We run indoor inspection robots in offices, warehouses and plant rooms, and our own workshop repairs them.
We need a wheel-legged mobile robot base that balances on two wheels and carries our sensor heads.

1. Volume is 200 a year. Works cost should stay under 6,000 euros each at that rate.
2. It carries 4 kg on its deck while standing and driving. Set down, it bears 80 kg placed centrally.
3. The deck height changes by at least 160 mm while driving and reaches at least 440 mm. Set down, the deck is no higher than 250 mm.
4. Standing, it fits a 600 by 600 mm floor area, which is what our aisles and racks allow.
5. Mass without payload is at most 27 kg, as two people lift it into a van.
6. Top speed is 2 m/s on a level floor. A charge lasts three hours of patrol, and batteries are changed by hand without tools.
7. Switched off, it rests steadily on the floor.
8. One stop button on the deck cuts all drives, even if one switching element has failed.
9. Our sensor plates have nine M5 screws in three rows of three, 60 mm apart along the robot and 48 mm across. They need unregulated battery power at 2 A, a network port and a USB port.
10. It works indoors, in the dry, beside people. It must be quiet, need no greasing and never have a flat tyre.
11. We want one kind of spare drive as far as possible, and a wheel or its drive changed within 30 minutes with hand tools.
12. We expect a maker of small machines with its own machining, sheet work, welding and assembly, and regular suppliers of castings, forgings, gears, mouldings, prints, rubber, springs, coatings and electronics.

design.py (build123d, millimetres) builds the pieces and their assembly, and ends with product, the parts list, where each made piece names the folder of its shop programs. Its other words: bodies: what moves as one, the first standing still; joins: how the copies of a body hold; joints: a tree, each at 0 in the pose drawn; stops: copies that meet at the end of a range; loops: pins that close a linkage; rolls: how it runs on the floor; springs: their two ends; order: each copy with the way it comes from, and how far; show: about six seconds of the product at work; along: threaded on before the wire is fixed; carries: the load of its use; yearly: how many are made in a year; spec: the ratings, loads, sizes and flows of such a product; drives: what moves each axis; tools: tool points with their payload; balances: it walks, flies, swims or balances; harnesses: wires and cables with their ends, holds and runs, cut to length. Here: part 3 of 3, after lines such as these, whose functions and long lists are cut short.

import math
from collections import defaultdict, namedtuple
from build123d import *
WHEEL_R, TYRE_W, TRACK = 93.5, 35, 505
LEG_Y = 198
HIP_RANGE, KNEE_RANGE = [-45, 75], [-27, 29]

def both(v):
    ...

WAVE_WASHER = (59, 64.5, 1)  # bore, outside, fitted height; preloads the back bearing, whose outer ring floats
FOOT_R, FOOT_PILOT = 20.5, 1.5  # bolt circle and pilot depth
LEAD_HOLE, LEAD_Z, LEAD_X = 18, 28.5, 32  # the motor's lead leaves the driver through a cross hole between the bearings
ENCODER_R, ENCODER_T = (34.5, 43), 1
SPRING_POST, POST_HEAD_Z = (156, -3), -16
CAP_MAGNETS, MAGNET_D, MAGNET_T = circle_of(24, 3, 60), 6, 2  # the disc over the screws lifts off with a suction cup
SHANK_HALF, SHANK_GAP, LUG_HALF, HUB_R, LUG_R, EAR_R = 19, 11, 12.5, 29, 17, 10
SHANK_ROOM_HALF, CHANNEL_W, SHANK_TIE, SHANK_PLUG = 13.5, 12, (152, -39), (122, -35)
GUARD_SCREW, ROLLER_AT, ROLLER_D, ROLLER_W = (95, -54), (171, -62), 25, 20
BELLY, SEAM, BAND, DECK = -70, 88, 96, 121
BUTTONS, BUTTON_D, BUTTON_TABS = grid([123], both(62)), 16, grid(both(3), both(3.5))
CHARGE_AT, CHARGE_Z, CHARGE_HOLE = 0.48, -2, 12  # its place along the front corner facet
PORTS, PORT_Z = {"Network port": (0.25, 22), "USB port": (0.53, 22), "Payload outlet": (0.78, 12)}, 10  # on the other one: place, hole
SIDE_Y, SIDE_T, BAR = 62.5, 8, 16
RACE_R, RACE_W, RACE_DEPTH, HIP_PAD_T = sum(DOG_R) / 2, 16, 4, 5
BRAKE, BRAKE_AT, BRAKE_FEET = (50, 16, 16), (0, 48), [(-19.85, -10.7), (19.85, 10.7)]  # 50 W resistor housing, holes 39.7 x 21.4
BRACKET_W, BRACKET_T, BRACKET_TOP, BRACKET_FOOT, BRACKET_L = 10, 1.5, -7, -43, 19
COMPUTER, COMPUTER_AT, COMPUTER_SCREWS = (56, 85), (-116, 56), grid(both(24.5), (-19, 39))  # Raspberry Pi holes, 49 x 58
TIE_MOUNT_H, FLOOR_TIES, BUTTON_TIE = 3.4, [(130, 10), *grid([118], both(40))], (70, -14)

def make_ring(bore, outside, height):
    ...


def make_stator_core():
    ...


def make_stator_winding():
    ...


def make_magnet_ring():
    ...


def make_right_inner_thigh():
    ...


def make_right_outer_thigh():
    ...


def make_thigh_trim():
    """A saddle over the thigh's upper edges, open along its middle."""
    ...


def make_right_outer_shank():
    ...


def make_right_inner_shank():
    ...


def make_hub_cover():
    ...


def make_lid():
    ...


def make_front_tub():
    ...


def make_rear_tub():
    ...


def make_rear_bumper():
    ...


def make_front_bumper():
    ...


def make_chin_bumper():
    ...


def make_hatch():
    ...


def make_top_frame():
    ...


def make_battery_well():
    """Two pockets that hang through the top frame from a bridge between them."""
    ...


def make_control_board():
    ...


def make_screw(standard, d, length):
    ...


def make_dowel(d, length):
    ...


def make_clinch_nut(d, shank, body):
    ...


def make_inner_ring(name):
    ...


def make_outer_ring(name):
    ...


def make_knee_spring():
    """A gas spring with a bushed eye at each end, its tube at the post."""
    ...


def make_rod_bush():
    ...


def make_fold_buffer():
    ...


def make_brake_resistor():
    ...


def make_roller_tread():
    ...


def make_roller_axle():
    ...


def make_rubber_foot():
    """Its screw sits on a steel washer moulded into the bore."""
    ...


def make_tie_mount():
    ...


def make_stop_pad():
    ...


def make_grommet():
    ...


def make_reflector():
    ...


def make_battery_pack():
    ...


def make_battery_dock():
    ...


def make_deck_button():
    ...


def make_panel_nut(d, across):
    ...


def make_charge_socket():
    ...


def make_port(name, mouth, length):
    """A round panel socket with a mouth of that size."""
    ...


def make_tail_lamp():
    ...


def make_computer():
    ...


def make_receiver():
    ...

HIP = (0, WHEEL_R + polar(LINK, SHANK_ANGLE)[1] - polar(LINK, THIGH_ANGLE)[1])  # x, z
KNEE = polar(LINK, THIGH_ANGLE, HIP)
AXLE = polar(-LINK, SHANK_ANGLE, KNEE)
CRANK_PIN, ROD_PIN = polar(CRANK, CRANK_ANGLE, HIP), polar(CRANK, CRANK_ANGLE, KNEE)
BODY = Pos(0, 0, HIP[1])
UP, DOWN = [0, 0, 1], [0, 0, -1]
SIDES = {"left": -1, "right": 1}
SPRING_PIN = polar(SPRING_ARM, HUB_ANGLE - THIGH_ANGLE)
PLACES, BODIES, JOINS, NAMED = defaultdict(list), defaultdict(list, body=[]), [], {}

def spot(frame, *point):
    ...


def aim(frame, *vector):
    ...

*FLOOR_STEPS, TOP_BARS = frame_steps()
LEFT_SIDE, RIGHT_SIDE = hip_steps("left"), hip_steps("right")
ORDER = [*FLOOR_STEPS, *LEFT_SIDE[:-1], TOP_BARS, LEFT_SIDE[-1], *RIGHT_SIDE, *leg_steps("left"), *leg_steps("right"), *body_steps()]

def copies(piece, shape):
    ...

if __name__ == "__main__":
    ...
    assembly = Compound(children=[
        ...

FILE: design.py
        *copies("Thigh trim", make_thigh_trim()),  # Thigh trim
        *copies("Hub cover", make_hub_cover()),  # Hub cover
        *copies("Right inner thigh", make_right_inner_thigh()),  # Right inner thigh
        *copies("Right outer thigh", make_right_outer_thigh()),  # Right outer thigh
        *copies("Right inner shank", make_right_inner_shank()),  # Right inner shank
        *copies("Right outer shank", make_right_outer_shank()),  # Right outer shank
        *copies("Front tub", make_front_tub()),  # Front tub
        *copies("Rear tub", make_rear_tub()),  # Rear tub
        *copies("Lid", make_lid()),  # Lid
        *copies("Top frame", make_top_frame()),  # Top frame
        *copies("Battery well", make_battery_well()),  # Battery well
        *copies("Chin bumper", make_chin_bumper()),  # Chin bumper
        *copies("Control board", make_control_board()),  # Control board
        *copies("Front bumper", make_front_bumper()),  # Front bumper
        *copies("Rear bumper", make_rear_bumper()),  # Rear bumper
        *copies("Hatch", make_hatch()),  # Hatch
        *copies("Battery dock", make_battery_dock()),  # Battery dock
        *copies("Battery pack", make_battery_pack()),  # Battery pack
        *copies("Bearing 6810 inner ring", make_inner_ring("6810")),  # Bearing 6810 inner ring
        *copies("Bearing 6810 outer ring", make_outer_ring("6810")),  # Bearing 6810 outer ring
        *copies("Bearing 7001 inner ring", make_inner_ring("7001")),  # Bearing 7001 inner ring
        *copies("Bearing 7001 outer ring", make_outer_ring("7001")),  # Bearing 7001 outer ring
        *copies("Brake resistor", make_brake_resistor()),  # Brake resistor
        *copies("Button nut", make_panel_nut(BUTTON_D, 19)),  # Button nut
        *copies("Cap magnet", make_ring(0, MAGNET_D, MAGNET_T)),  # Cap magnet
        *copies("Rubber foot", make_rubber_foot()),  # Rubber foot
        *copies("Charge socket", make_charge_socket()),  # Charge socket
        *copies("Clinch nut M4", make_clinch_nut(4, 5.4, 7.9)),  # Clinch nut M4
        *copies("Clinch nut M5", make_clinch_nut(5, 6.4, 8.7)),  # Clinch nut M5
        *copies("Computer", make_computer()),  # Computer
        *copies("Deck button", make_deck_button()),  # Deck button
        *copies("Dowel 3x10", make_dowel(3, 10)),  # Dowel 3x10
        *copies("Dowel 4x10", make_dowel(4, 10)),  # Dowel 4x10
        *copies("Encoder ring", make_ring(2 * ENCODER_R[0], 2 * ENCODER_R[1], ENCODER_T)),  # Encoder ring
        *copies("Fold buffer", make_fold_buffer()),  # Fold buffer
        *copies("Grommet", make_grommet()),  # Grommet
        *copies("Hip pad", make_ring(0, RACE_W - 0.1, HIP_PAD_T)),  # Hip pad
        *copies("Knee roller", make_roller_tread()),  # Knee roller
        *copies("Knee roller axle", make_roller_axle()),  # Knee roller axle
        *copies("Knee spring", make_knee_spring()),  # Knee spring
        *copies("Knee washer", make_ring(6.4, 18, 1.6)),  # Knee washer
        *copies("Network port", make_port("Network port", (12, 8.5), 26)),  # Network port
        *copies("USB port", make_port("USB port", (12.5, 5.2), 26)),  # USB port
        *copies("Payload outlet", make_port("Payload outlet", (6, 6), 16)),  # Payload outlet
        *copies("Pin washer", make_ring(5.3, 15, 1.2)),  # Pin washer
        *copies("Port nut", make_panel_nut(PORTS["USB port"][1], 25)),  # Port nut
        *copies("Receiver", make_receiver()),  # Receiver
        *copies("Reflector", make_reflector()),  # Reflector
        *copies("Rod bush", make_rod_bush()),  # Rod bush
        *copies("Rotor magnets", make_magnet_ring()),  # Rotor magnets
        *copies("Socket nut", make_panel_nut(CHARGE_HOLE, 15)),  # Socket nut
        *copies("Standoff M3x12", make_ring(3, 4.2, 12)),  # Standoff M3x12
        *copies("Stator core", make_stator_core()),  # Stator core
        *copies("Stator winding", make_stator_winding()),  # Stator winding
        *copies("Stop pad", make_stop_pad()),  # Stop pad
        *copies("Tail lamp", make_tail_lamp()),  # Tail lamp
        *copies("Tie mount", make_tie_mount()),  # Tie mount
        *copies("Tub washer", make_ring(4.3, 12, 1)),  # Tub washer
        *copies("Wave washer", make_ring(*WAVE_WASHER)),  # Wave washer
        *copies("Button screw M2.5x6", make_screw("ISO7380", 2.5, 6)),  # Button screw M2.5x6
        *copies("Button screw M3x10", make_screw("ISO7380", 3, 10)),  # Button screw M3x10
        *copies("Button screw M3x6", make_screw("ISO7380", 3, 6)),  # Button screw M3x6
        *copies("Button screw M3x8", make_screw("ISO7380", 3, 8)),  # Button screw M3x8
        *copies("Button screw M4x10", make_screw("ISO7380", 4, 10)),  # Button screw M4x10
        *copies("Button screw M4x16", make_screw("ISO7380", 4, 16)),  # Button screw M4x16
        *copies("Button screw M4x6", make_screw("ISO7380", 4, 6)),  # Button screw M4x6
        *copies("Button screw M4x8", make_screw("ISO7380", 4, 8)),  # Button screw M4x8
        *copies("Button screw M5x16", make_screw("ISO7380", 5, 16)),  # Button screw M5x16
        *copies("Button screw M5x20", make_screw("ISO7380", 5, 20)),  # Button screw M5x20
        *copies("Button screw M5x30", make_screw("ISO7380", 5, 30)),  # Button screw M5x30
        *copies("Button screw M6x10", make_screw("ISO7380", 6, 10)),  # Button screw M6x10
        *copies("Cap screw M4x12", make_screw("ISO4762", 4, 12)),  # Cap screw M4x12
        *copies("Cap screw M5x16", make_screw("ISO4762", 5, 16)),  # Cap screw M5x16
        *copies("Cap screw M5x40", make_screw("ISO4762", 5, 40)),  # Cap screw M5x40
        *copies("Cap screw M5x70", make_screw("ISO4762", 5, 70)),  # Cap screw M5x70
        *copies("Cap screw M6x20", make_screw("ISO4762", 6, 20)),  # Cap screw M6x20
        *copies("Countersunk screw M3x10", make_screw("ISO10642", 3, 10)),  # Countersunk screw M3x10
        *copies("Countersunk screw M3x16", make_screw("ISO10642", 3, 16)),  # Countersunk screw M3x16
        *copies("Countersunk screw M3x20", make_screw("ISO10642", 3, 20)),  # Countersunk screw M3x20
        *copies("Countersunk screw M3x25", make_screw("ISO10642", 3, 25)),  # Countersunk screw M3x25
        *copies("Countersunk screw M4x12", make_screw("ISO10642", 4, 12)),  # Countersunk screw M4x12
        *copies("Countersunk screw M4x25", make_screw("ISO10642", 4, 25)),  # Countersunk screw M4x25
        *copies("Countersunk screw M5x25", make_screw("ISO10642", 5, 25)),  # Countersunk screw M5x25
        *copies("Tapping screw 2.2x6.5", make_screw("TAPPING", 2.2, 6.5)),  # Tapping screw 2.2x6.5
        *copies("Tapping screw 2.9x9.5", make_screw("TAPPING", 2.9, 9.5)),  # Tapping screw 2.9x9.5
    ])


# ================================================================ product
def made(folder, material, finish, **more):
    return {"folder": folder, "material": material, "finish": finish, **more}


def bought(name, material, finish, grams, **more):
    return {"bought": name, "material": material, "finish": finish, "grams": grams, **more}


def thread(male, d, pitch, z0, z1):
    return [{"male": male, "d": d, "pitch": pitch, "from": [0, 0, z0], "to": [0, 0, z1]}]


def hinge(name, on, moves, at, y, axis=-1, **more):
    return {"name": name, "type": "hinge", "on": on, "moves": moves, "at": [at[0], y, at[1]], "axis": [0, axis, 0], **more}


def leg_joints(side):
    y, roller = SIDES[side] * LEG_Y, (NAMED[side]["frames"]["shank"] * Pos(*ROLLER_AT)).position
    return [hinge(f"{side} hip", "body", f"{side} crank", HIP, SIDES[side] * (SIDE_Y + 30), range=HIP_RANGE),
            hinge(f"{side} knee", f"{side} crank", f"{side} thigh", HIP, SIDES[side] * (LEG_Y - 40), 1, range=KNEE_RANGE),
            hinge(f"{side} knee pivot", f"{side} thigh", f"{side} shank", KNEE, y),
            hinge(f"{side} crank pin", f"{side} crank", f"{side} rod", CRANK_PIN, y),
            hinge(f"{side} wheel", f"{side} shank", f"{side} wheel", AXLE, SIDES[side] * TRACK / 2),
            hinge(f"{side} knee roller", f"{side} shank", f"{side} knee roller", (roller.X, roller.Z), y)]


def port(board, number, **more):
    return {"board": board, "ref": f"J{number}", **more}


def terminal(copy, by, frame, at, out, row=(1, 0, 0), **more):
    return {"on": copy, "by": by, "at": spot(frame, *at), "out": aim(frame, *out), "row": aim(frame, *row), **more}


def place_of(copy):
    piece, number = copy.rsplit("-", 1)
    return PLACES[piece][int(number) - 1]


def tie(mount, bundle):
    return {"tie": mount, "at": spot(place_of(mount), 0, 0, TIE_MOUNT_H + bundle / 2), "along": aim(place_of(mount), 1, 0, 0)}


def way(frame, *points):
    return [spot(frame, *point) for point in points]


def wires(a, b, size, *cores):
    """Pin to like pin. cores: net, colour, amps."""
    return [[net, f"{a}.{pin}", f"{b}.{pin}", f"{size} {colour}", amps] for pin, (net, colour, amps) in enumerate(cores, 1)]


def pair(a, b, size, net, amps):
    return wires(a, b, size, (net, "red", amps), ("GND", "black", amps))


def motor_cores(a, b, net):
    return {"wires": pair(a, b, "AWG16 silicone", net, 12),
            "cables": [{"kind": "2x0.14 twisted pair robot cable", "d": 2.2, "from": a, "to": b,
                        "cores": [["CANH", "3", "3", "yellow", 0.05], ["CANL", "4", "4", "green", 0.05]]}]}


def sleeved(*via):
    return {"via": list(via), "cover": "braid"}


def motor_lead(name, after, plug, run, net, **holds):
    """A motor's own lead: soldered into its driver, sealed into the spindle's cross hole, and plugged in outside the motor."""
    board, (spindle,) = NAMED[name]["board"], NAMED[name]["spindle"]
    frame = place_of(spindle)
    seal = {"by": "glue", "on": spindle, "at": spot(frame, FOOT_R, 0, LEAD_Z - LEAD_HOLE / 2 + 3.4), "along": aim(frame, 1, 0, 0), "after": f"@{name} driver"}
    return {"name": f"{name.capitalize()} motor", "after": after, "ends": {"plug": plug, "driver": port(board, 1, after=board, out=aim(frame, *DOWN))},
            "holds": {"seal": seal, **holds}, "runs": [sleeved("plug", *run, spot(frame, 9, 0, 8), "seal"), ["seal", 21, "driver"]], **motor_cores("plug", "driver", net)}


def leg_harnesses(side):
    """Hip and knee motor plug into the power board. The wheel's extension runs through both spindles, down the thigh and past the knee."""
    s, named, (bracket,), (brake,) = SIDES[side], NAMED[side], NAMED[f"{side} side"]["bracket"], NAMED[f"{side} side"]["brake"]
    (grommet,), laid, shank = named["grommet"], named["open"][-1], named["frames"]["shank"]
    outlet = {m: k for k, m in enumerate(("wheel", "knee", "hip"), 1 if s < 0 else 4)}
    feed = {m: port(POWER, 2 + k, by=MOTOR_PLUG, keyed="by labels; the outlets are alike, so a swap does no harm") for m, k in outlet.items()}
    net = {m: f"MOTOR{k}>+24V" for m, k in outlet.items()}

    def body(*points):
        return way(BODY, *[(x, s * y, z) for x, y, z in points])

    def link(name, *points):
        return way(named["frames"][name], *[(x, y, -s * z) for x, y, z in points])

    def shelf(x, inboard):
        return {"tie": bracket, "at": body((x, SIDE_Y - inboard, BRACKET_TOP + 3.6))[0], "along": [0, s, 0]}

    def coupler(toward, **more):
        return terminal(named["inner shank"], MOTOR_PLUG, shank, (*SHANK_PLUG, s * (SHANK_GAP - 3)), (toward, 0, 0), (0, 1, 0), **more)

    wheel = motor_cores("wheel feed", "wheel", net["wheel"])
    return [
        motor_lead(f"{side} hip", f"@{side} side", feed["hip"], [115, *body((20, 30, -12), (8, 46, 7))], net["hip"]),
        motor_lead(f"{side} knee", f"@{side} knee motor", feed["knee"], [54, *body((2, 31, -16)), "bracket", 120, *body((6, 80, -3), (8, 108, 0))], net["knee"],
                   bracket=shelf(3.6, 9)),
        motor_lead(f"{side} wheel", f"@{side} wheel motor", coupler(-1), [180, *link("shank", (92, -24, -4), (60, -4, 0), (24, 0, 0), (-4, 0, 12))], "+24V"),
        {"name": f"{side.capitalize()} leg", "after": laid,
         "ends": {"wheel feed": feed["wheel"], "wheel": coupler(1, mates=f"{side.capitalize()} wheel motor.plug"),
                  "ring feed": port(POWER, 9 + (s > 0)), "ring": port(named["ring"], 1)},
         "holds": {"bracket": shelf(-3.6, 15), "crank": {"by": grommet, "at": spot(place_of(grommet), 0, 0, 0), "along": [0, s, 0], "after": grommet},
                   **{name: tie(mount, 6.2) for name, mount in zip(("thigh", "shank"), named["ties"])}},
         "runs": [["wheel feed", 55, *body((-16, 29, -16)), "bracket"], ["ring feed", 85, *body((-26, 22, -20), (-10, 30, -2)), "bracket"],
                  sleeved("bracket", 155, *body((-5, 80, -5), (-5, 110, -5), (-4, 145, -4)), "crank"),
                  ["crank", 55, *link("thigh", (2, 1, 3), (14, 0, 11)), "ring"],
                  sleeved("crank", 140, *link("thigh", (5, -3, 1), (18, -8, 6), (40, -11, 6), (62, -12, 4), (90, -17, -1)), "thigh"),
                  sleeved("thigh", 155, *link("thigh", (150, -19, -1)), *link("shank", (184, -8, -1), (174, -33, -4)), "shank"), ["shank", 21, "wheel"]],
         "wires": wheel["wires"] + pair("ring feed", "ring", "AWG26 silicone", "+5V", 0.2), "cables": wheel["cables"]},
        {"name": f"{side.capitalize()} brake", "after": f"@{side} side",
         "ends": {"board": port(POWER, 15 + (s > 0), keyed="both resistors are alike"),
                  **{end: terminal(brake, "solder", place_of(brake), (x * (BRAKE[0] / 2 + 7), 1.2, BRAKE[2] / 2), (0, 1, 0)) for end, x in zip("ab", both(-s))}},
         "runs": [["board", length, *body((x, 44, -4)), end] for end, x, length in (("a", -34, 125), ("b", 34, 105))],
         "wires": [["+24V", "board.1", "a.1", "AWG16 silicone red", 4.6], ["BRAKE", "board.2", "b.1", "AWG16 silicone white", 4.6]]}]


def lead(name, after, a, b, run, cores, **holds):
    return {"name": name, "after": after, "ends": {"a": a, "b": b}, "holds": holds, "runs": [["a", *run, "b"]], "wires": cores}


def body_harnesses():
    charge_tie, payload_tie, lamp_tie, *pack_ties, button_tie = NAMED["body ties"]
    buttons = [terminal(name, "spade 2.8", place_of(name), (0, 0, -20), DOWN, pins={str(k): spot(place_of(name), *at, -20) for k, at in enumerate(BUTTON_TABS[:used], 1)})
               for name, used in (("Deck button-1", 2), ("Deck button-2", 4))]
    return [
        *[lead(f"{side.capitalize()} battery", "@battery well", terminal(dock, "lead", place_of(dock), (0, 0, -5), DOWN, pitch=7.2), port(POWER, k, keyed="marked left and right"),
               [62, *way(BODY, (150, s * 52, -56)), "floor", 120, *way(BODY, (88, s * 36, -46), (72, s * 31, -20), (52, s * 26, -16))],
               wires("a", "b", "AWG12 silicone", ("GND", "black", 25), (f"PACK{k}", "red", 25)), floor=tie(pack_ties[k - 1], 9.2))
          for k, (side, s) in enumerate(SIDES.items(), 1) for dock in [f"Battery dock-{k}"]],
        lead("Charger", "Receiver-1", terminal("Charge socket-1", "solder", place_of("Charge socket-1"), (0, 0, -18), DOWN, pitch=6), port(POWER, 12),
             [110, *way(BODY, (-186, -72, -4), (-158, -108, -8)), "wall", 160, *way(BODY, (-100, -108, -8), (-84, -56, -10), (-52, -42, -22))],
             pair("a", "b", "AWG20", "CHARGE", 3), wall=tie(charge_tie, 3.4)),
        lead("Tail lamp", "Receiver-1", terminal("Tail lamp-1", "lead", place_of("Tail lamp-1"), (0, 0, -6), DOWN, pitch=2), port(POWER, 13),
             [145, *way(BODY, (230, 2, -22), (170, 8, -54)), "floor", 140, *way(BODY, (90, 10, -52), (66, 8, -36), (32, 10, -30))],
             pair("a", "b", "AWG24", "+5V", 0.2), floor=tie(lamp_tie, 2.8)),
        lead("Control", "Receiver-1", port(CONTROL, 1), port(POWER, 11), [85, *way(BODY, (-84, -46, -32), (-52, -26, -32))],
             wires("a", "b", "AWG22", ("+5V", "red", 1.5), ("GND", "black", 1.5), ("CANH", "yellow", 0.05), ("CANL", "green", 0.05), ("ENABLE", "white", 0.01), ("VSENSE", "blue", 0.01))),
        lead("Computer", "Receiver-1", port(CONTROL, 2), terminal("Computer-1", "Dupont 2x5", place_of("Computer-1"), (24.5, 29, 4.1), UP, (0, -1, 0)),
             [150, *way(BODY, (-103, -20, -29), (-96, 30, -22), (-92, 72, -24))],
             [["+5V", "a.1", "b.2", "AWG22 red", 1.2], ["GND", "a.2", "b.6", "AWG22 black", 1.2],
              ["RXD>TXD", "a.3", "b.8", "AWG26 white", 0.01], ["TXD>RXD", "a.4", "b.10", "AWG26 blue", 0.01]]),
        lead("Receiver", "Receiver-1", port(CONTROL, 3), terminal("Receiver-1", "JST GH 3", place_of("Receiver-1"), (0, -16, 5), (0, -1, 0)),
             [70, *way(BODY, (-136, -40, -36), (-154, -38, -52))], wires("a", "b", "AWG26", ("+5V", "red", 0.05), ("GND", "black", 0.05), ("SBUS", "white", 0.01))),
        lead("Payload", "Receiver-1", terminal("Payload outlet-1", "solder", place_of("Payload outlet-1"), (0, 0, -16), DOWN, pitch=5), port(POWER, 17),
             [175, *way(BODY, (-200, 44, -16), (-168, 80, -16)), "wall", 165, *way(BODY, (-100, 108, -12), (-84, 56, -10), (-52, 42, -22))],
             pair("a", "b", "AWG22", "PAYLOAD", 2), wall=tie(payload_tie, 3)),
        *[{**lead(name, "Receiver-1", terminal(copy, "lead", place_of(copy), (0, 0, -26), DOWN),
                  terminal("Computer-1", plug, place_of("Computer-1"), (x, -COMPUTER[1] / 2, 9), (0, -1, 0)), [length, *way(BODY, *points)], []),
           "cables": [{"kind": kind, "d": 3.6, "from": "a", "to": "b", "amps": 0.5}]}
          for name, copy, plug, kind, x, length, points in (
              ("Network", "Network port-1", "RJ45", "Cat6", 18, 210, [(-146, 40, 12), (-116, -14, 4), (-100, -34, -26)]),
              ("USB", "USB port-1", "USB-A", "USB cable", 0, 195, [(-180, 30, 8), (-150, -16, -4), (-122, -30, -30)]))],
        {"name": "Deck buttons", "after": "@top frame", "ends": {"board": port(POWER, 14), "power": buttons[0], "stop": buttons[1]},
         "holds": {"frame": tie(button_tie, 4)},
         "runs": [["board", 160, *way(BODY, (42, -42, 0), (46, -12, 58)), "frame"],
                  *[["frame", 145, *way(BODY, (96, s * 8, 66), (112, s * 40, 44)), end] for s, end in zip(both(1), ("power", "stop"))]],
         "wires": [["VFUSED", "board.1", "power.1", "AWG22 red", 0.6], ["VON", "board.2", "power.2", "AWG22 orange", 0.6],
                   *[[net, f"board.{k + 2}", f"stop.{k}", f"AWG22 {colour}", 0.01]
                     for k, (net, colour) in enumerate((("ARM1", "white"), ("RUN1", "grey"), ("ENABLE", "blue"), ("RUN2", "violet")), 1)]]}]


def posture(hip, knee, **more):
    return {**{f"{side} {joint}": angle for side in SIDES for joint, angle in (("hip", hip), ("knee", knee))}, **more}


AL, BLACK_AL, BLACK, YELLOW, ORANGE = "aluminium 6061-T6", "#1c1c1f anodised aluminium", "#1b1b1e plastic", "#f2c011 plastic", "#f59a23 rubber"
POWER, CONTROL, MOTOR_PLUG = "Power board-1", "Control board-1", "XT30 2+2"
FRAMELESS = "frameless outer-rotor motor 113x17, 36 slots 40 poles, 24 V 12 A 9.6 Nm, wound for 260 rpm free"

KNEE_BEARING = "angular contact ball bearing 7001AC-2RZ 12x28x8, matched in pairs back to back, light preload"
STANDARDS = {"Cap": "ISO4762", "Button": "ISO7380", "Countersunk": "ISO10642", "Tapping": "TAPPING"}

product = {
    "name": "DIABLO wheel-legged robot base",
    "yearly": 200,
    "pieces": {
        **{name: made(name.lower().replace(" ", "_"), material, finish) for names, material, finish in [
            (["Spindle", "Left crank", "Right crank", "Cross bar", "Wheel boss"], AL, "aluminium"),
            (["Coupling", "Rod", "Side plate", "Floor plate", "Hip dog"], AL, BLACK_AL),
            ([f"{hand} {half} {link}" for hand in ("Left", "Right") for half in ("inner", "outer") for link in ("thigh", "shank")], AL, BLACK_AL),
            (["Top frame", "Cable bracket"], "aluminium 5052-H32", BLACK_AL),
            (["Rotor ring"], "mild steel S235", "blackened steel"),
            (["Motor cover", "Back cover"], "aluminium A380", "#1c1c1f paint"),
            (["Knee pin"], "steel C45", "blackened steel"),
            (["Knee spacer", "Outer knee spacer", "Pivot sleeve"], "stainless steel 303", "stainless steel"),
            (["Lid", "Front tub", "Rear tub"], "PC-ABS", BLACK),
            (["Hip cap", "Hub cover"], "PA12", BLACK),
            (["Wheel rim"], "PA6-GF30", BLACK),
            (["Battery well"], "ABS V0", BLACK),
            (["Thigh trim", "Knee guard"], "PA12", YELLOW),
            (["Chin bumper"], "rubber NR", "#f2c011 rubber"),
            (["Front bumper", "Rear bumper"], "rubber NR", ORANGE),
            (["Light ring"], "acrylic", "#fff0a0 plastic"),
            (["Cap disc"], "acrylic", "#4b4d52 plastic"),
            (["Tyre"], "rubber NR", "black rubber"),
            (["Hatch"], "PA12", "#46474a plastic"),
            (["Insulating foil"], "PET", "white plastic"),
            (["Driver board", "Ring board", "Power board", "Control board"], "FR4", "green plastic")] for name in names},
        # Screws in metal are set with medium-strength thread locker; those through lid, tubs and well, which it would craze, have a dry nylon patch
        **{name: {"bought": f"{STANDARDS[name.split()[0]]} {name.split()[-1]}", "finish": "blackened steel"} for name in PLACES if " screw " in name},
        "Bearing 7001 inner ring": bought(KNEE_BEARING, "steel", "steel", 7),
        "Bearing 7001 outer ring": bought(KNEE_BEARING, "steel", "steel", 14),
        "Bearing 6810 inner ring": bought("ball bearing 6810-2RS 50x65x7", "steel", "steel", 18),
        "Bearing 6810 outer ring": bought("ball bearing 6810-2RS 50x65x7", "steel", "steel", 34),
        "Stator core": bought(FRAMELESS, "steel", "steel", 505),
        "Stator winding": bought(FRAMELESS, "copper", "copper", 290),
        "Rotor magnets": bought(FRAMELESS, "steel", "chrome", 112),
        "Encoder ring": bought("two-track nonius encoder ring 69x86x1 on a steel carrier, 64 and 63 pole pairs, absolute", "steel", "#4a3b32 plastic", 10),
        "Wave washer": bought("bearing preload wave washer 59x64.5x0.4, free height 2.5, 120 N at 1.0", "spring steel", "blackened steel", 1.7),
        "Dowel 4x10": bought("hardened dowel pin ISO 8734 4x10", "steel", "steel", 1),
        "Rod bush": bought("self-lubricating flanged plain bush 10x12x5, 80 MPa", "PA6", "#55565a plastic", 0.5),
        "Dowel 3x10": {"bought": "ISO2338 3x10"},
        "Knee washer": bought("wide washer ISO 7093 6.4x18x1.6", "steel", "blackened steel", 2.8),
        "Pin washer": bought("wide washer ISO 7093 5.3x15x1.2", "steel", "zinc steel", 1.5),
        "Tub washer": bought("wide washer ISO 7093 4.3x12x1", "steel", "zinc steel", 0.8),
        "Cap magnet": {"bought": "MAGNET 6x2"},
        "Clinch nut M4": {"bought": "CLINCH M4"},
        "Clinch nut M5": {"bought": "CLINCH M5"},
        "Standoff M3x12": {"bought": "STANDOFF M3x12"},
        # The spring latches like a ballpoint pen: a dip past -25 degrees keeps the leg folded at -20, and the next dip frees it
        "Knee spring": bought("lock-in gas spring 10/22, 760 N extended and 850 N compressed, stroke 25, extended length 164, damped, bushed eyes", "steel", "blackened steel", 165),
        "Knee roller": bought("polyurethane roller 25x20 on ball bearings, axle tapped M4", "TPU", "#e0a010 rubber", 11),
        "Knee roller axle": bought("polyurethane roller 25x20 on ball bearings, axle tapped M4", "steel", "steel", 8, threads=thread(False, 4, 0.7, SHANK_GAP, -SHANK_GAP)),
        "Rubber foot": bought("screw-on rubber foot 30x30 with steel washer, 70 Shore A, 35 kg", "rubber", "black rubber", 25),
        "Tie mount": bought("self-adhesive cable tie mount 12.5x12.5", "PA6", "white plastic", 0.3),
        "Stop pad": bought("polyurethane buffer block 20x20x10, 90 Shore A", "TPU", "black rubber", 4.8),
        "Fold buffer": bought("polyurethane buffer block 18x18x10, 90 Shore A", "TPU", "black rubber", 4),
        "Hip pad": bought("polyurethane buffer disc 16x5, 90 Shore A", "TPU", "black rubber", 1.2),
        "Grommet": bought("slit rubber grommet for a 22 mm hole, bore 6.6", "rubber", "black rubber", 2.8),
        "Brake resistor": bought("aluminium-housed resistor 6.8 ohm, rated 50 W on a heat sink", "aluminium", "#c9a227 anodised aluminium", 32),
        "Reflector": bought("reflector stud 7 for a 5 mm hole", "acrylic", "white plastic", 0.1),
        "Battery pack": bought("lithium-ion battery pack 7S2P 25.2 V 7 Ah with protection board, thermistor, floating XT60 socket and pull strap", "ABS", "#2b4a78 plastic", 770),
        "Battery dock": bought("XT60 panel plug 30 A", "PA6", YELLOW, 6),
        "Deck button": bought("latching two-pole metal push switch 16 mm, 36 V 3 A", "stainless steel", "stainless steel", 14, threads=thread(True, BUTTON_D, 1, 0, -12)),
        "Button nut": bought("panel nut M16x1", "brass", "chrome", 2.4, threads=thread(False, BUTTON_D, 1, 0, 2.5)),
        "Charge socket": bought("charging socket 5.5x2.5 with flap, 30 V 5 A", "PA6", "#0c0c0d plastic", 7, threads=thread(True, CHARGE_HOLE, 1, 0, -14)),
        "Socket nut": bought("panel nut M12x1", "brass", "chrome", 1.7, threads=thread(False, CHARGE_HOLE, 1, 0, 2.5)),
        **{name: bought(sold_as, "PA6", "#0c0c0d plastic", grams, threads=thread(True, PORTS[name][1], 1, 0, -10)) for name, sold_as, grams in [
            ("Network port", "RJ45 panel socket 22 mm with lead", 14), ("USB port", "USB-A panel socket 22 mm with lead", 12),
            ("Payload outlet", "keyed two-pole panel socket 12 mm, 60 V 5 A", 6)]},
        "Port nut": bought("panel nut M22x1", "PA6", BLACK, 0.5, threads=thread(False, PORTS["USB port"][1], 1, 0, 2.5)),
        "Tail lamp": bought("amber LED light bar 108x12, 5 V 1 W", "PC", "#ffc21a plastic", 9),
        "Computer": bought("single-board computer Raspberry Pi 4, 5 V 6 W", "FR4", "green plastic", 55),
        "Receiver": bought("radio receiver 2.4 GHz SBUS, 5 V 0.2 W", "ABS", "#303034 plastic", 8),
    },
    "bodies": dict(BODIES),
    # Of the pressed pieces, nuts and standoffs clinch into the sheet, and the dowels sit m6 in the H7 holes of one piece, with retaining compound
    # Of the glued ones, bearings have a retaining compound that lets go when warmed, and tie mounts, receiver and tail lamp have tape
    "joins": JOINS,
    "joints": [*leg_joints("left"), *leg_joints("right")],
    "stops": [{"joint": f"{side} {joint}", "at": end, "between": copies_met} for side in SIDES for hip in [NAMED[f"{side} side"]]
              for joint, ends, pairs in (("hip", HIP_RANGE, [hip["dog"] + [pad] for pad in hip["pads"]]), ("knee", KNEE_RANGE, NAMED[side]["stops"]))
              for end, copies_met in zip(ends, pairs)],
    "loops": [{"between": [f"{side} rod", f"{side} shank"], "at": [ROD_PIN[0], s * LEG_Y, ROD_PIN[1]], "axis": [0, 1, 0]} for side, s in SIDES.items()],
    "springs": [{"copy": NAMED[side]["spring"], "from": [f"{side} thigh", spot(NAMED[side]["frames"]["thigh"], *SPRING_POST)],
                 "to": [f"{side} crank", spot(NAMED[side]["frames"]["thigh"], *SPRING_PIN)]} for side in SIDES],
    # The motor's data: 9.6 Nm at 115 rpm, 17 Nm at stall, where the drivers hold it, 260 rpm free; the wheels reach 2 m/s under light load.
    "drives": [{"joint": f"{side} {joint}", "by": NAMED[f"{side} {joint}"]["by"], "rated": 9.6, "peak": 17, "speed": speed, "brake": False}
               for side in SIDES for joint, speed in (("hip", 690), ("knee", 690), ("wheel", 1225))],
    # Rails. Two 25.2 V packs feed the power board (Left and Right battery), each through a 25 A fuse and an ideal diode, so that neither
    # charges the other. Two soft-starting switches in series pass up to 50 A, as +24V, to the six motors, each 12 A rated, 15.5 A at
    # stall for seconds, and fused at 15 A. Above 31.7 V a chopper burns what they give back in two resistors (Left and Right brake).
    # Behind the left deck button, a converter gives +5V, 3 A, and Payload takes the packs' voltage, fused at 3 A, to its outlet.
    # Each motor's phases are soldered into its own driver board, which also reads its encoder ring; supply and CAN reach it by the
    # motor's own lead, the wheel's by way of Left or Right leg, as +5V reaches the ring boards. The bus ends in the two wheels.
    # Control carries +5V, CAN and the enable line to the control board with its inertial sensor; Computer and Receiver hang on that,
    # Network and USB on the computer. The right deck button is the stop: each of its poles opens one of the two switches (Deck buttons),
    # after a timer of its own, and either cuts all drives. Both deck buttons first pull VSENSE to zero, at which the control board makes
    # the robot sit down; the left one's timer keeps the converter on meanwhile. There are no holding brakes and no fan.
    "harnesses": [*leg_harnesses("left"), *leg_harnesses("right"), *body_harnesses()],
    "tools": [{"on": "Lid-1", "at": spot(BODY, 0, 0, DECK), "payload_kg": 4}],
    "balances": True,
    "rolls": {"along": [-1, 0, 0], "wheels": [[f"{side} wheel", NAMED[side]["tyre"]] for side in SIDES]},
    "carries": [{"on": ["Lid-1"], "newtons": 40}],  # standing; set down on its feet it carries 800 N
    "order": ORDER,
    "show": [{"move": posture(14, 28, roll=250), "seconds": 1.5}, {"move": posture(-12, -24, roll=500), "seconds": 1.5},
             {"move": posture(30, 0, roll=300), "seconds": 1.2}, {"move": posture(-30, 0, roll=150), "seconds": 1.2},
             {"move": posture(0, 0, roll=0), "seconds": 1}],
    "spec": {"grams": 22900, "size": [None, 540, None], "volts": 25.2, "watts": 100, "run_hours": 3},
}
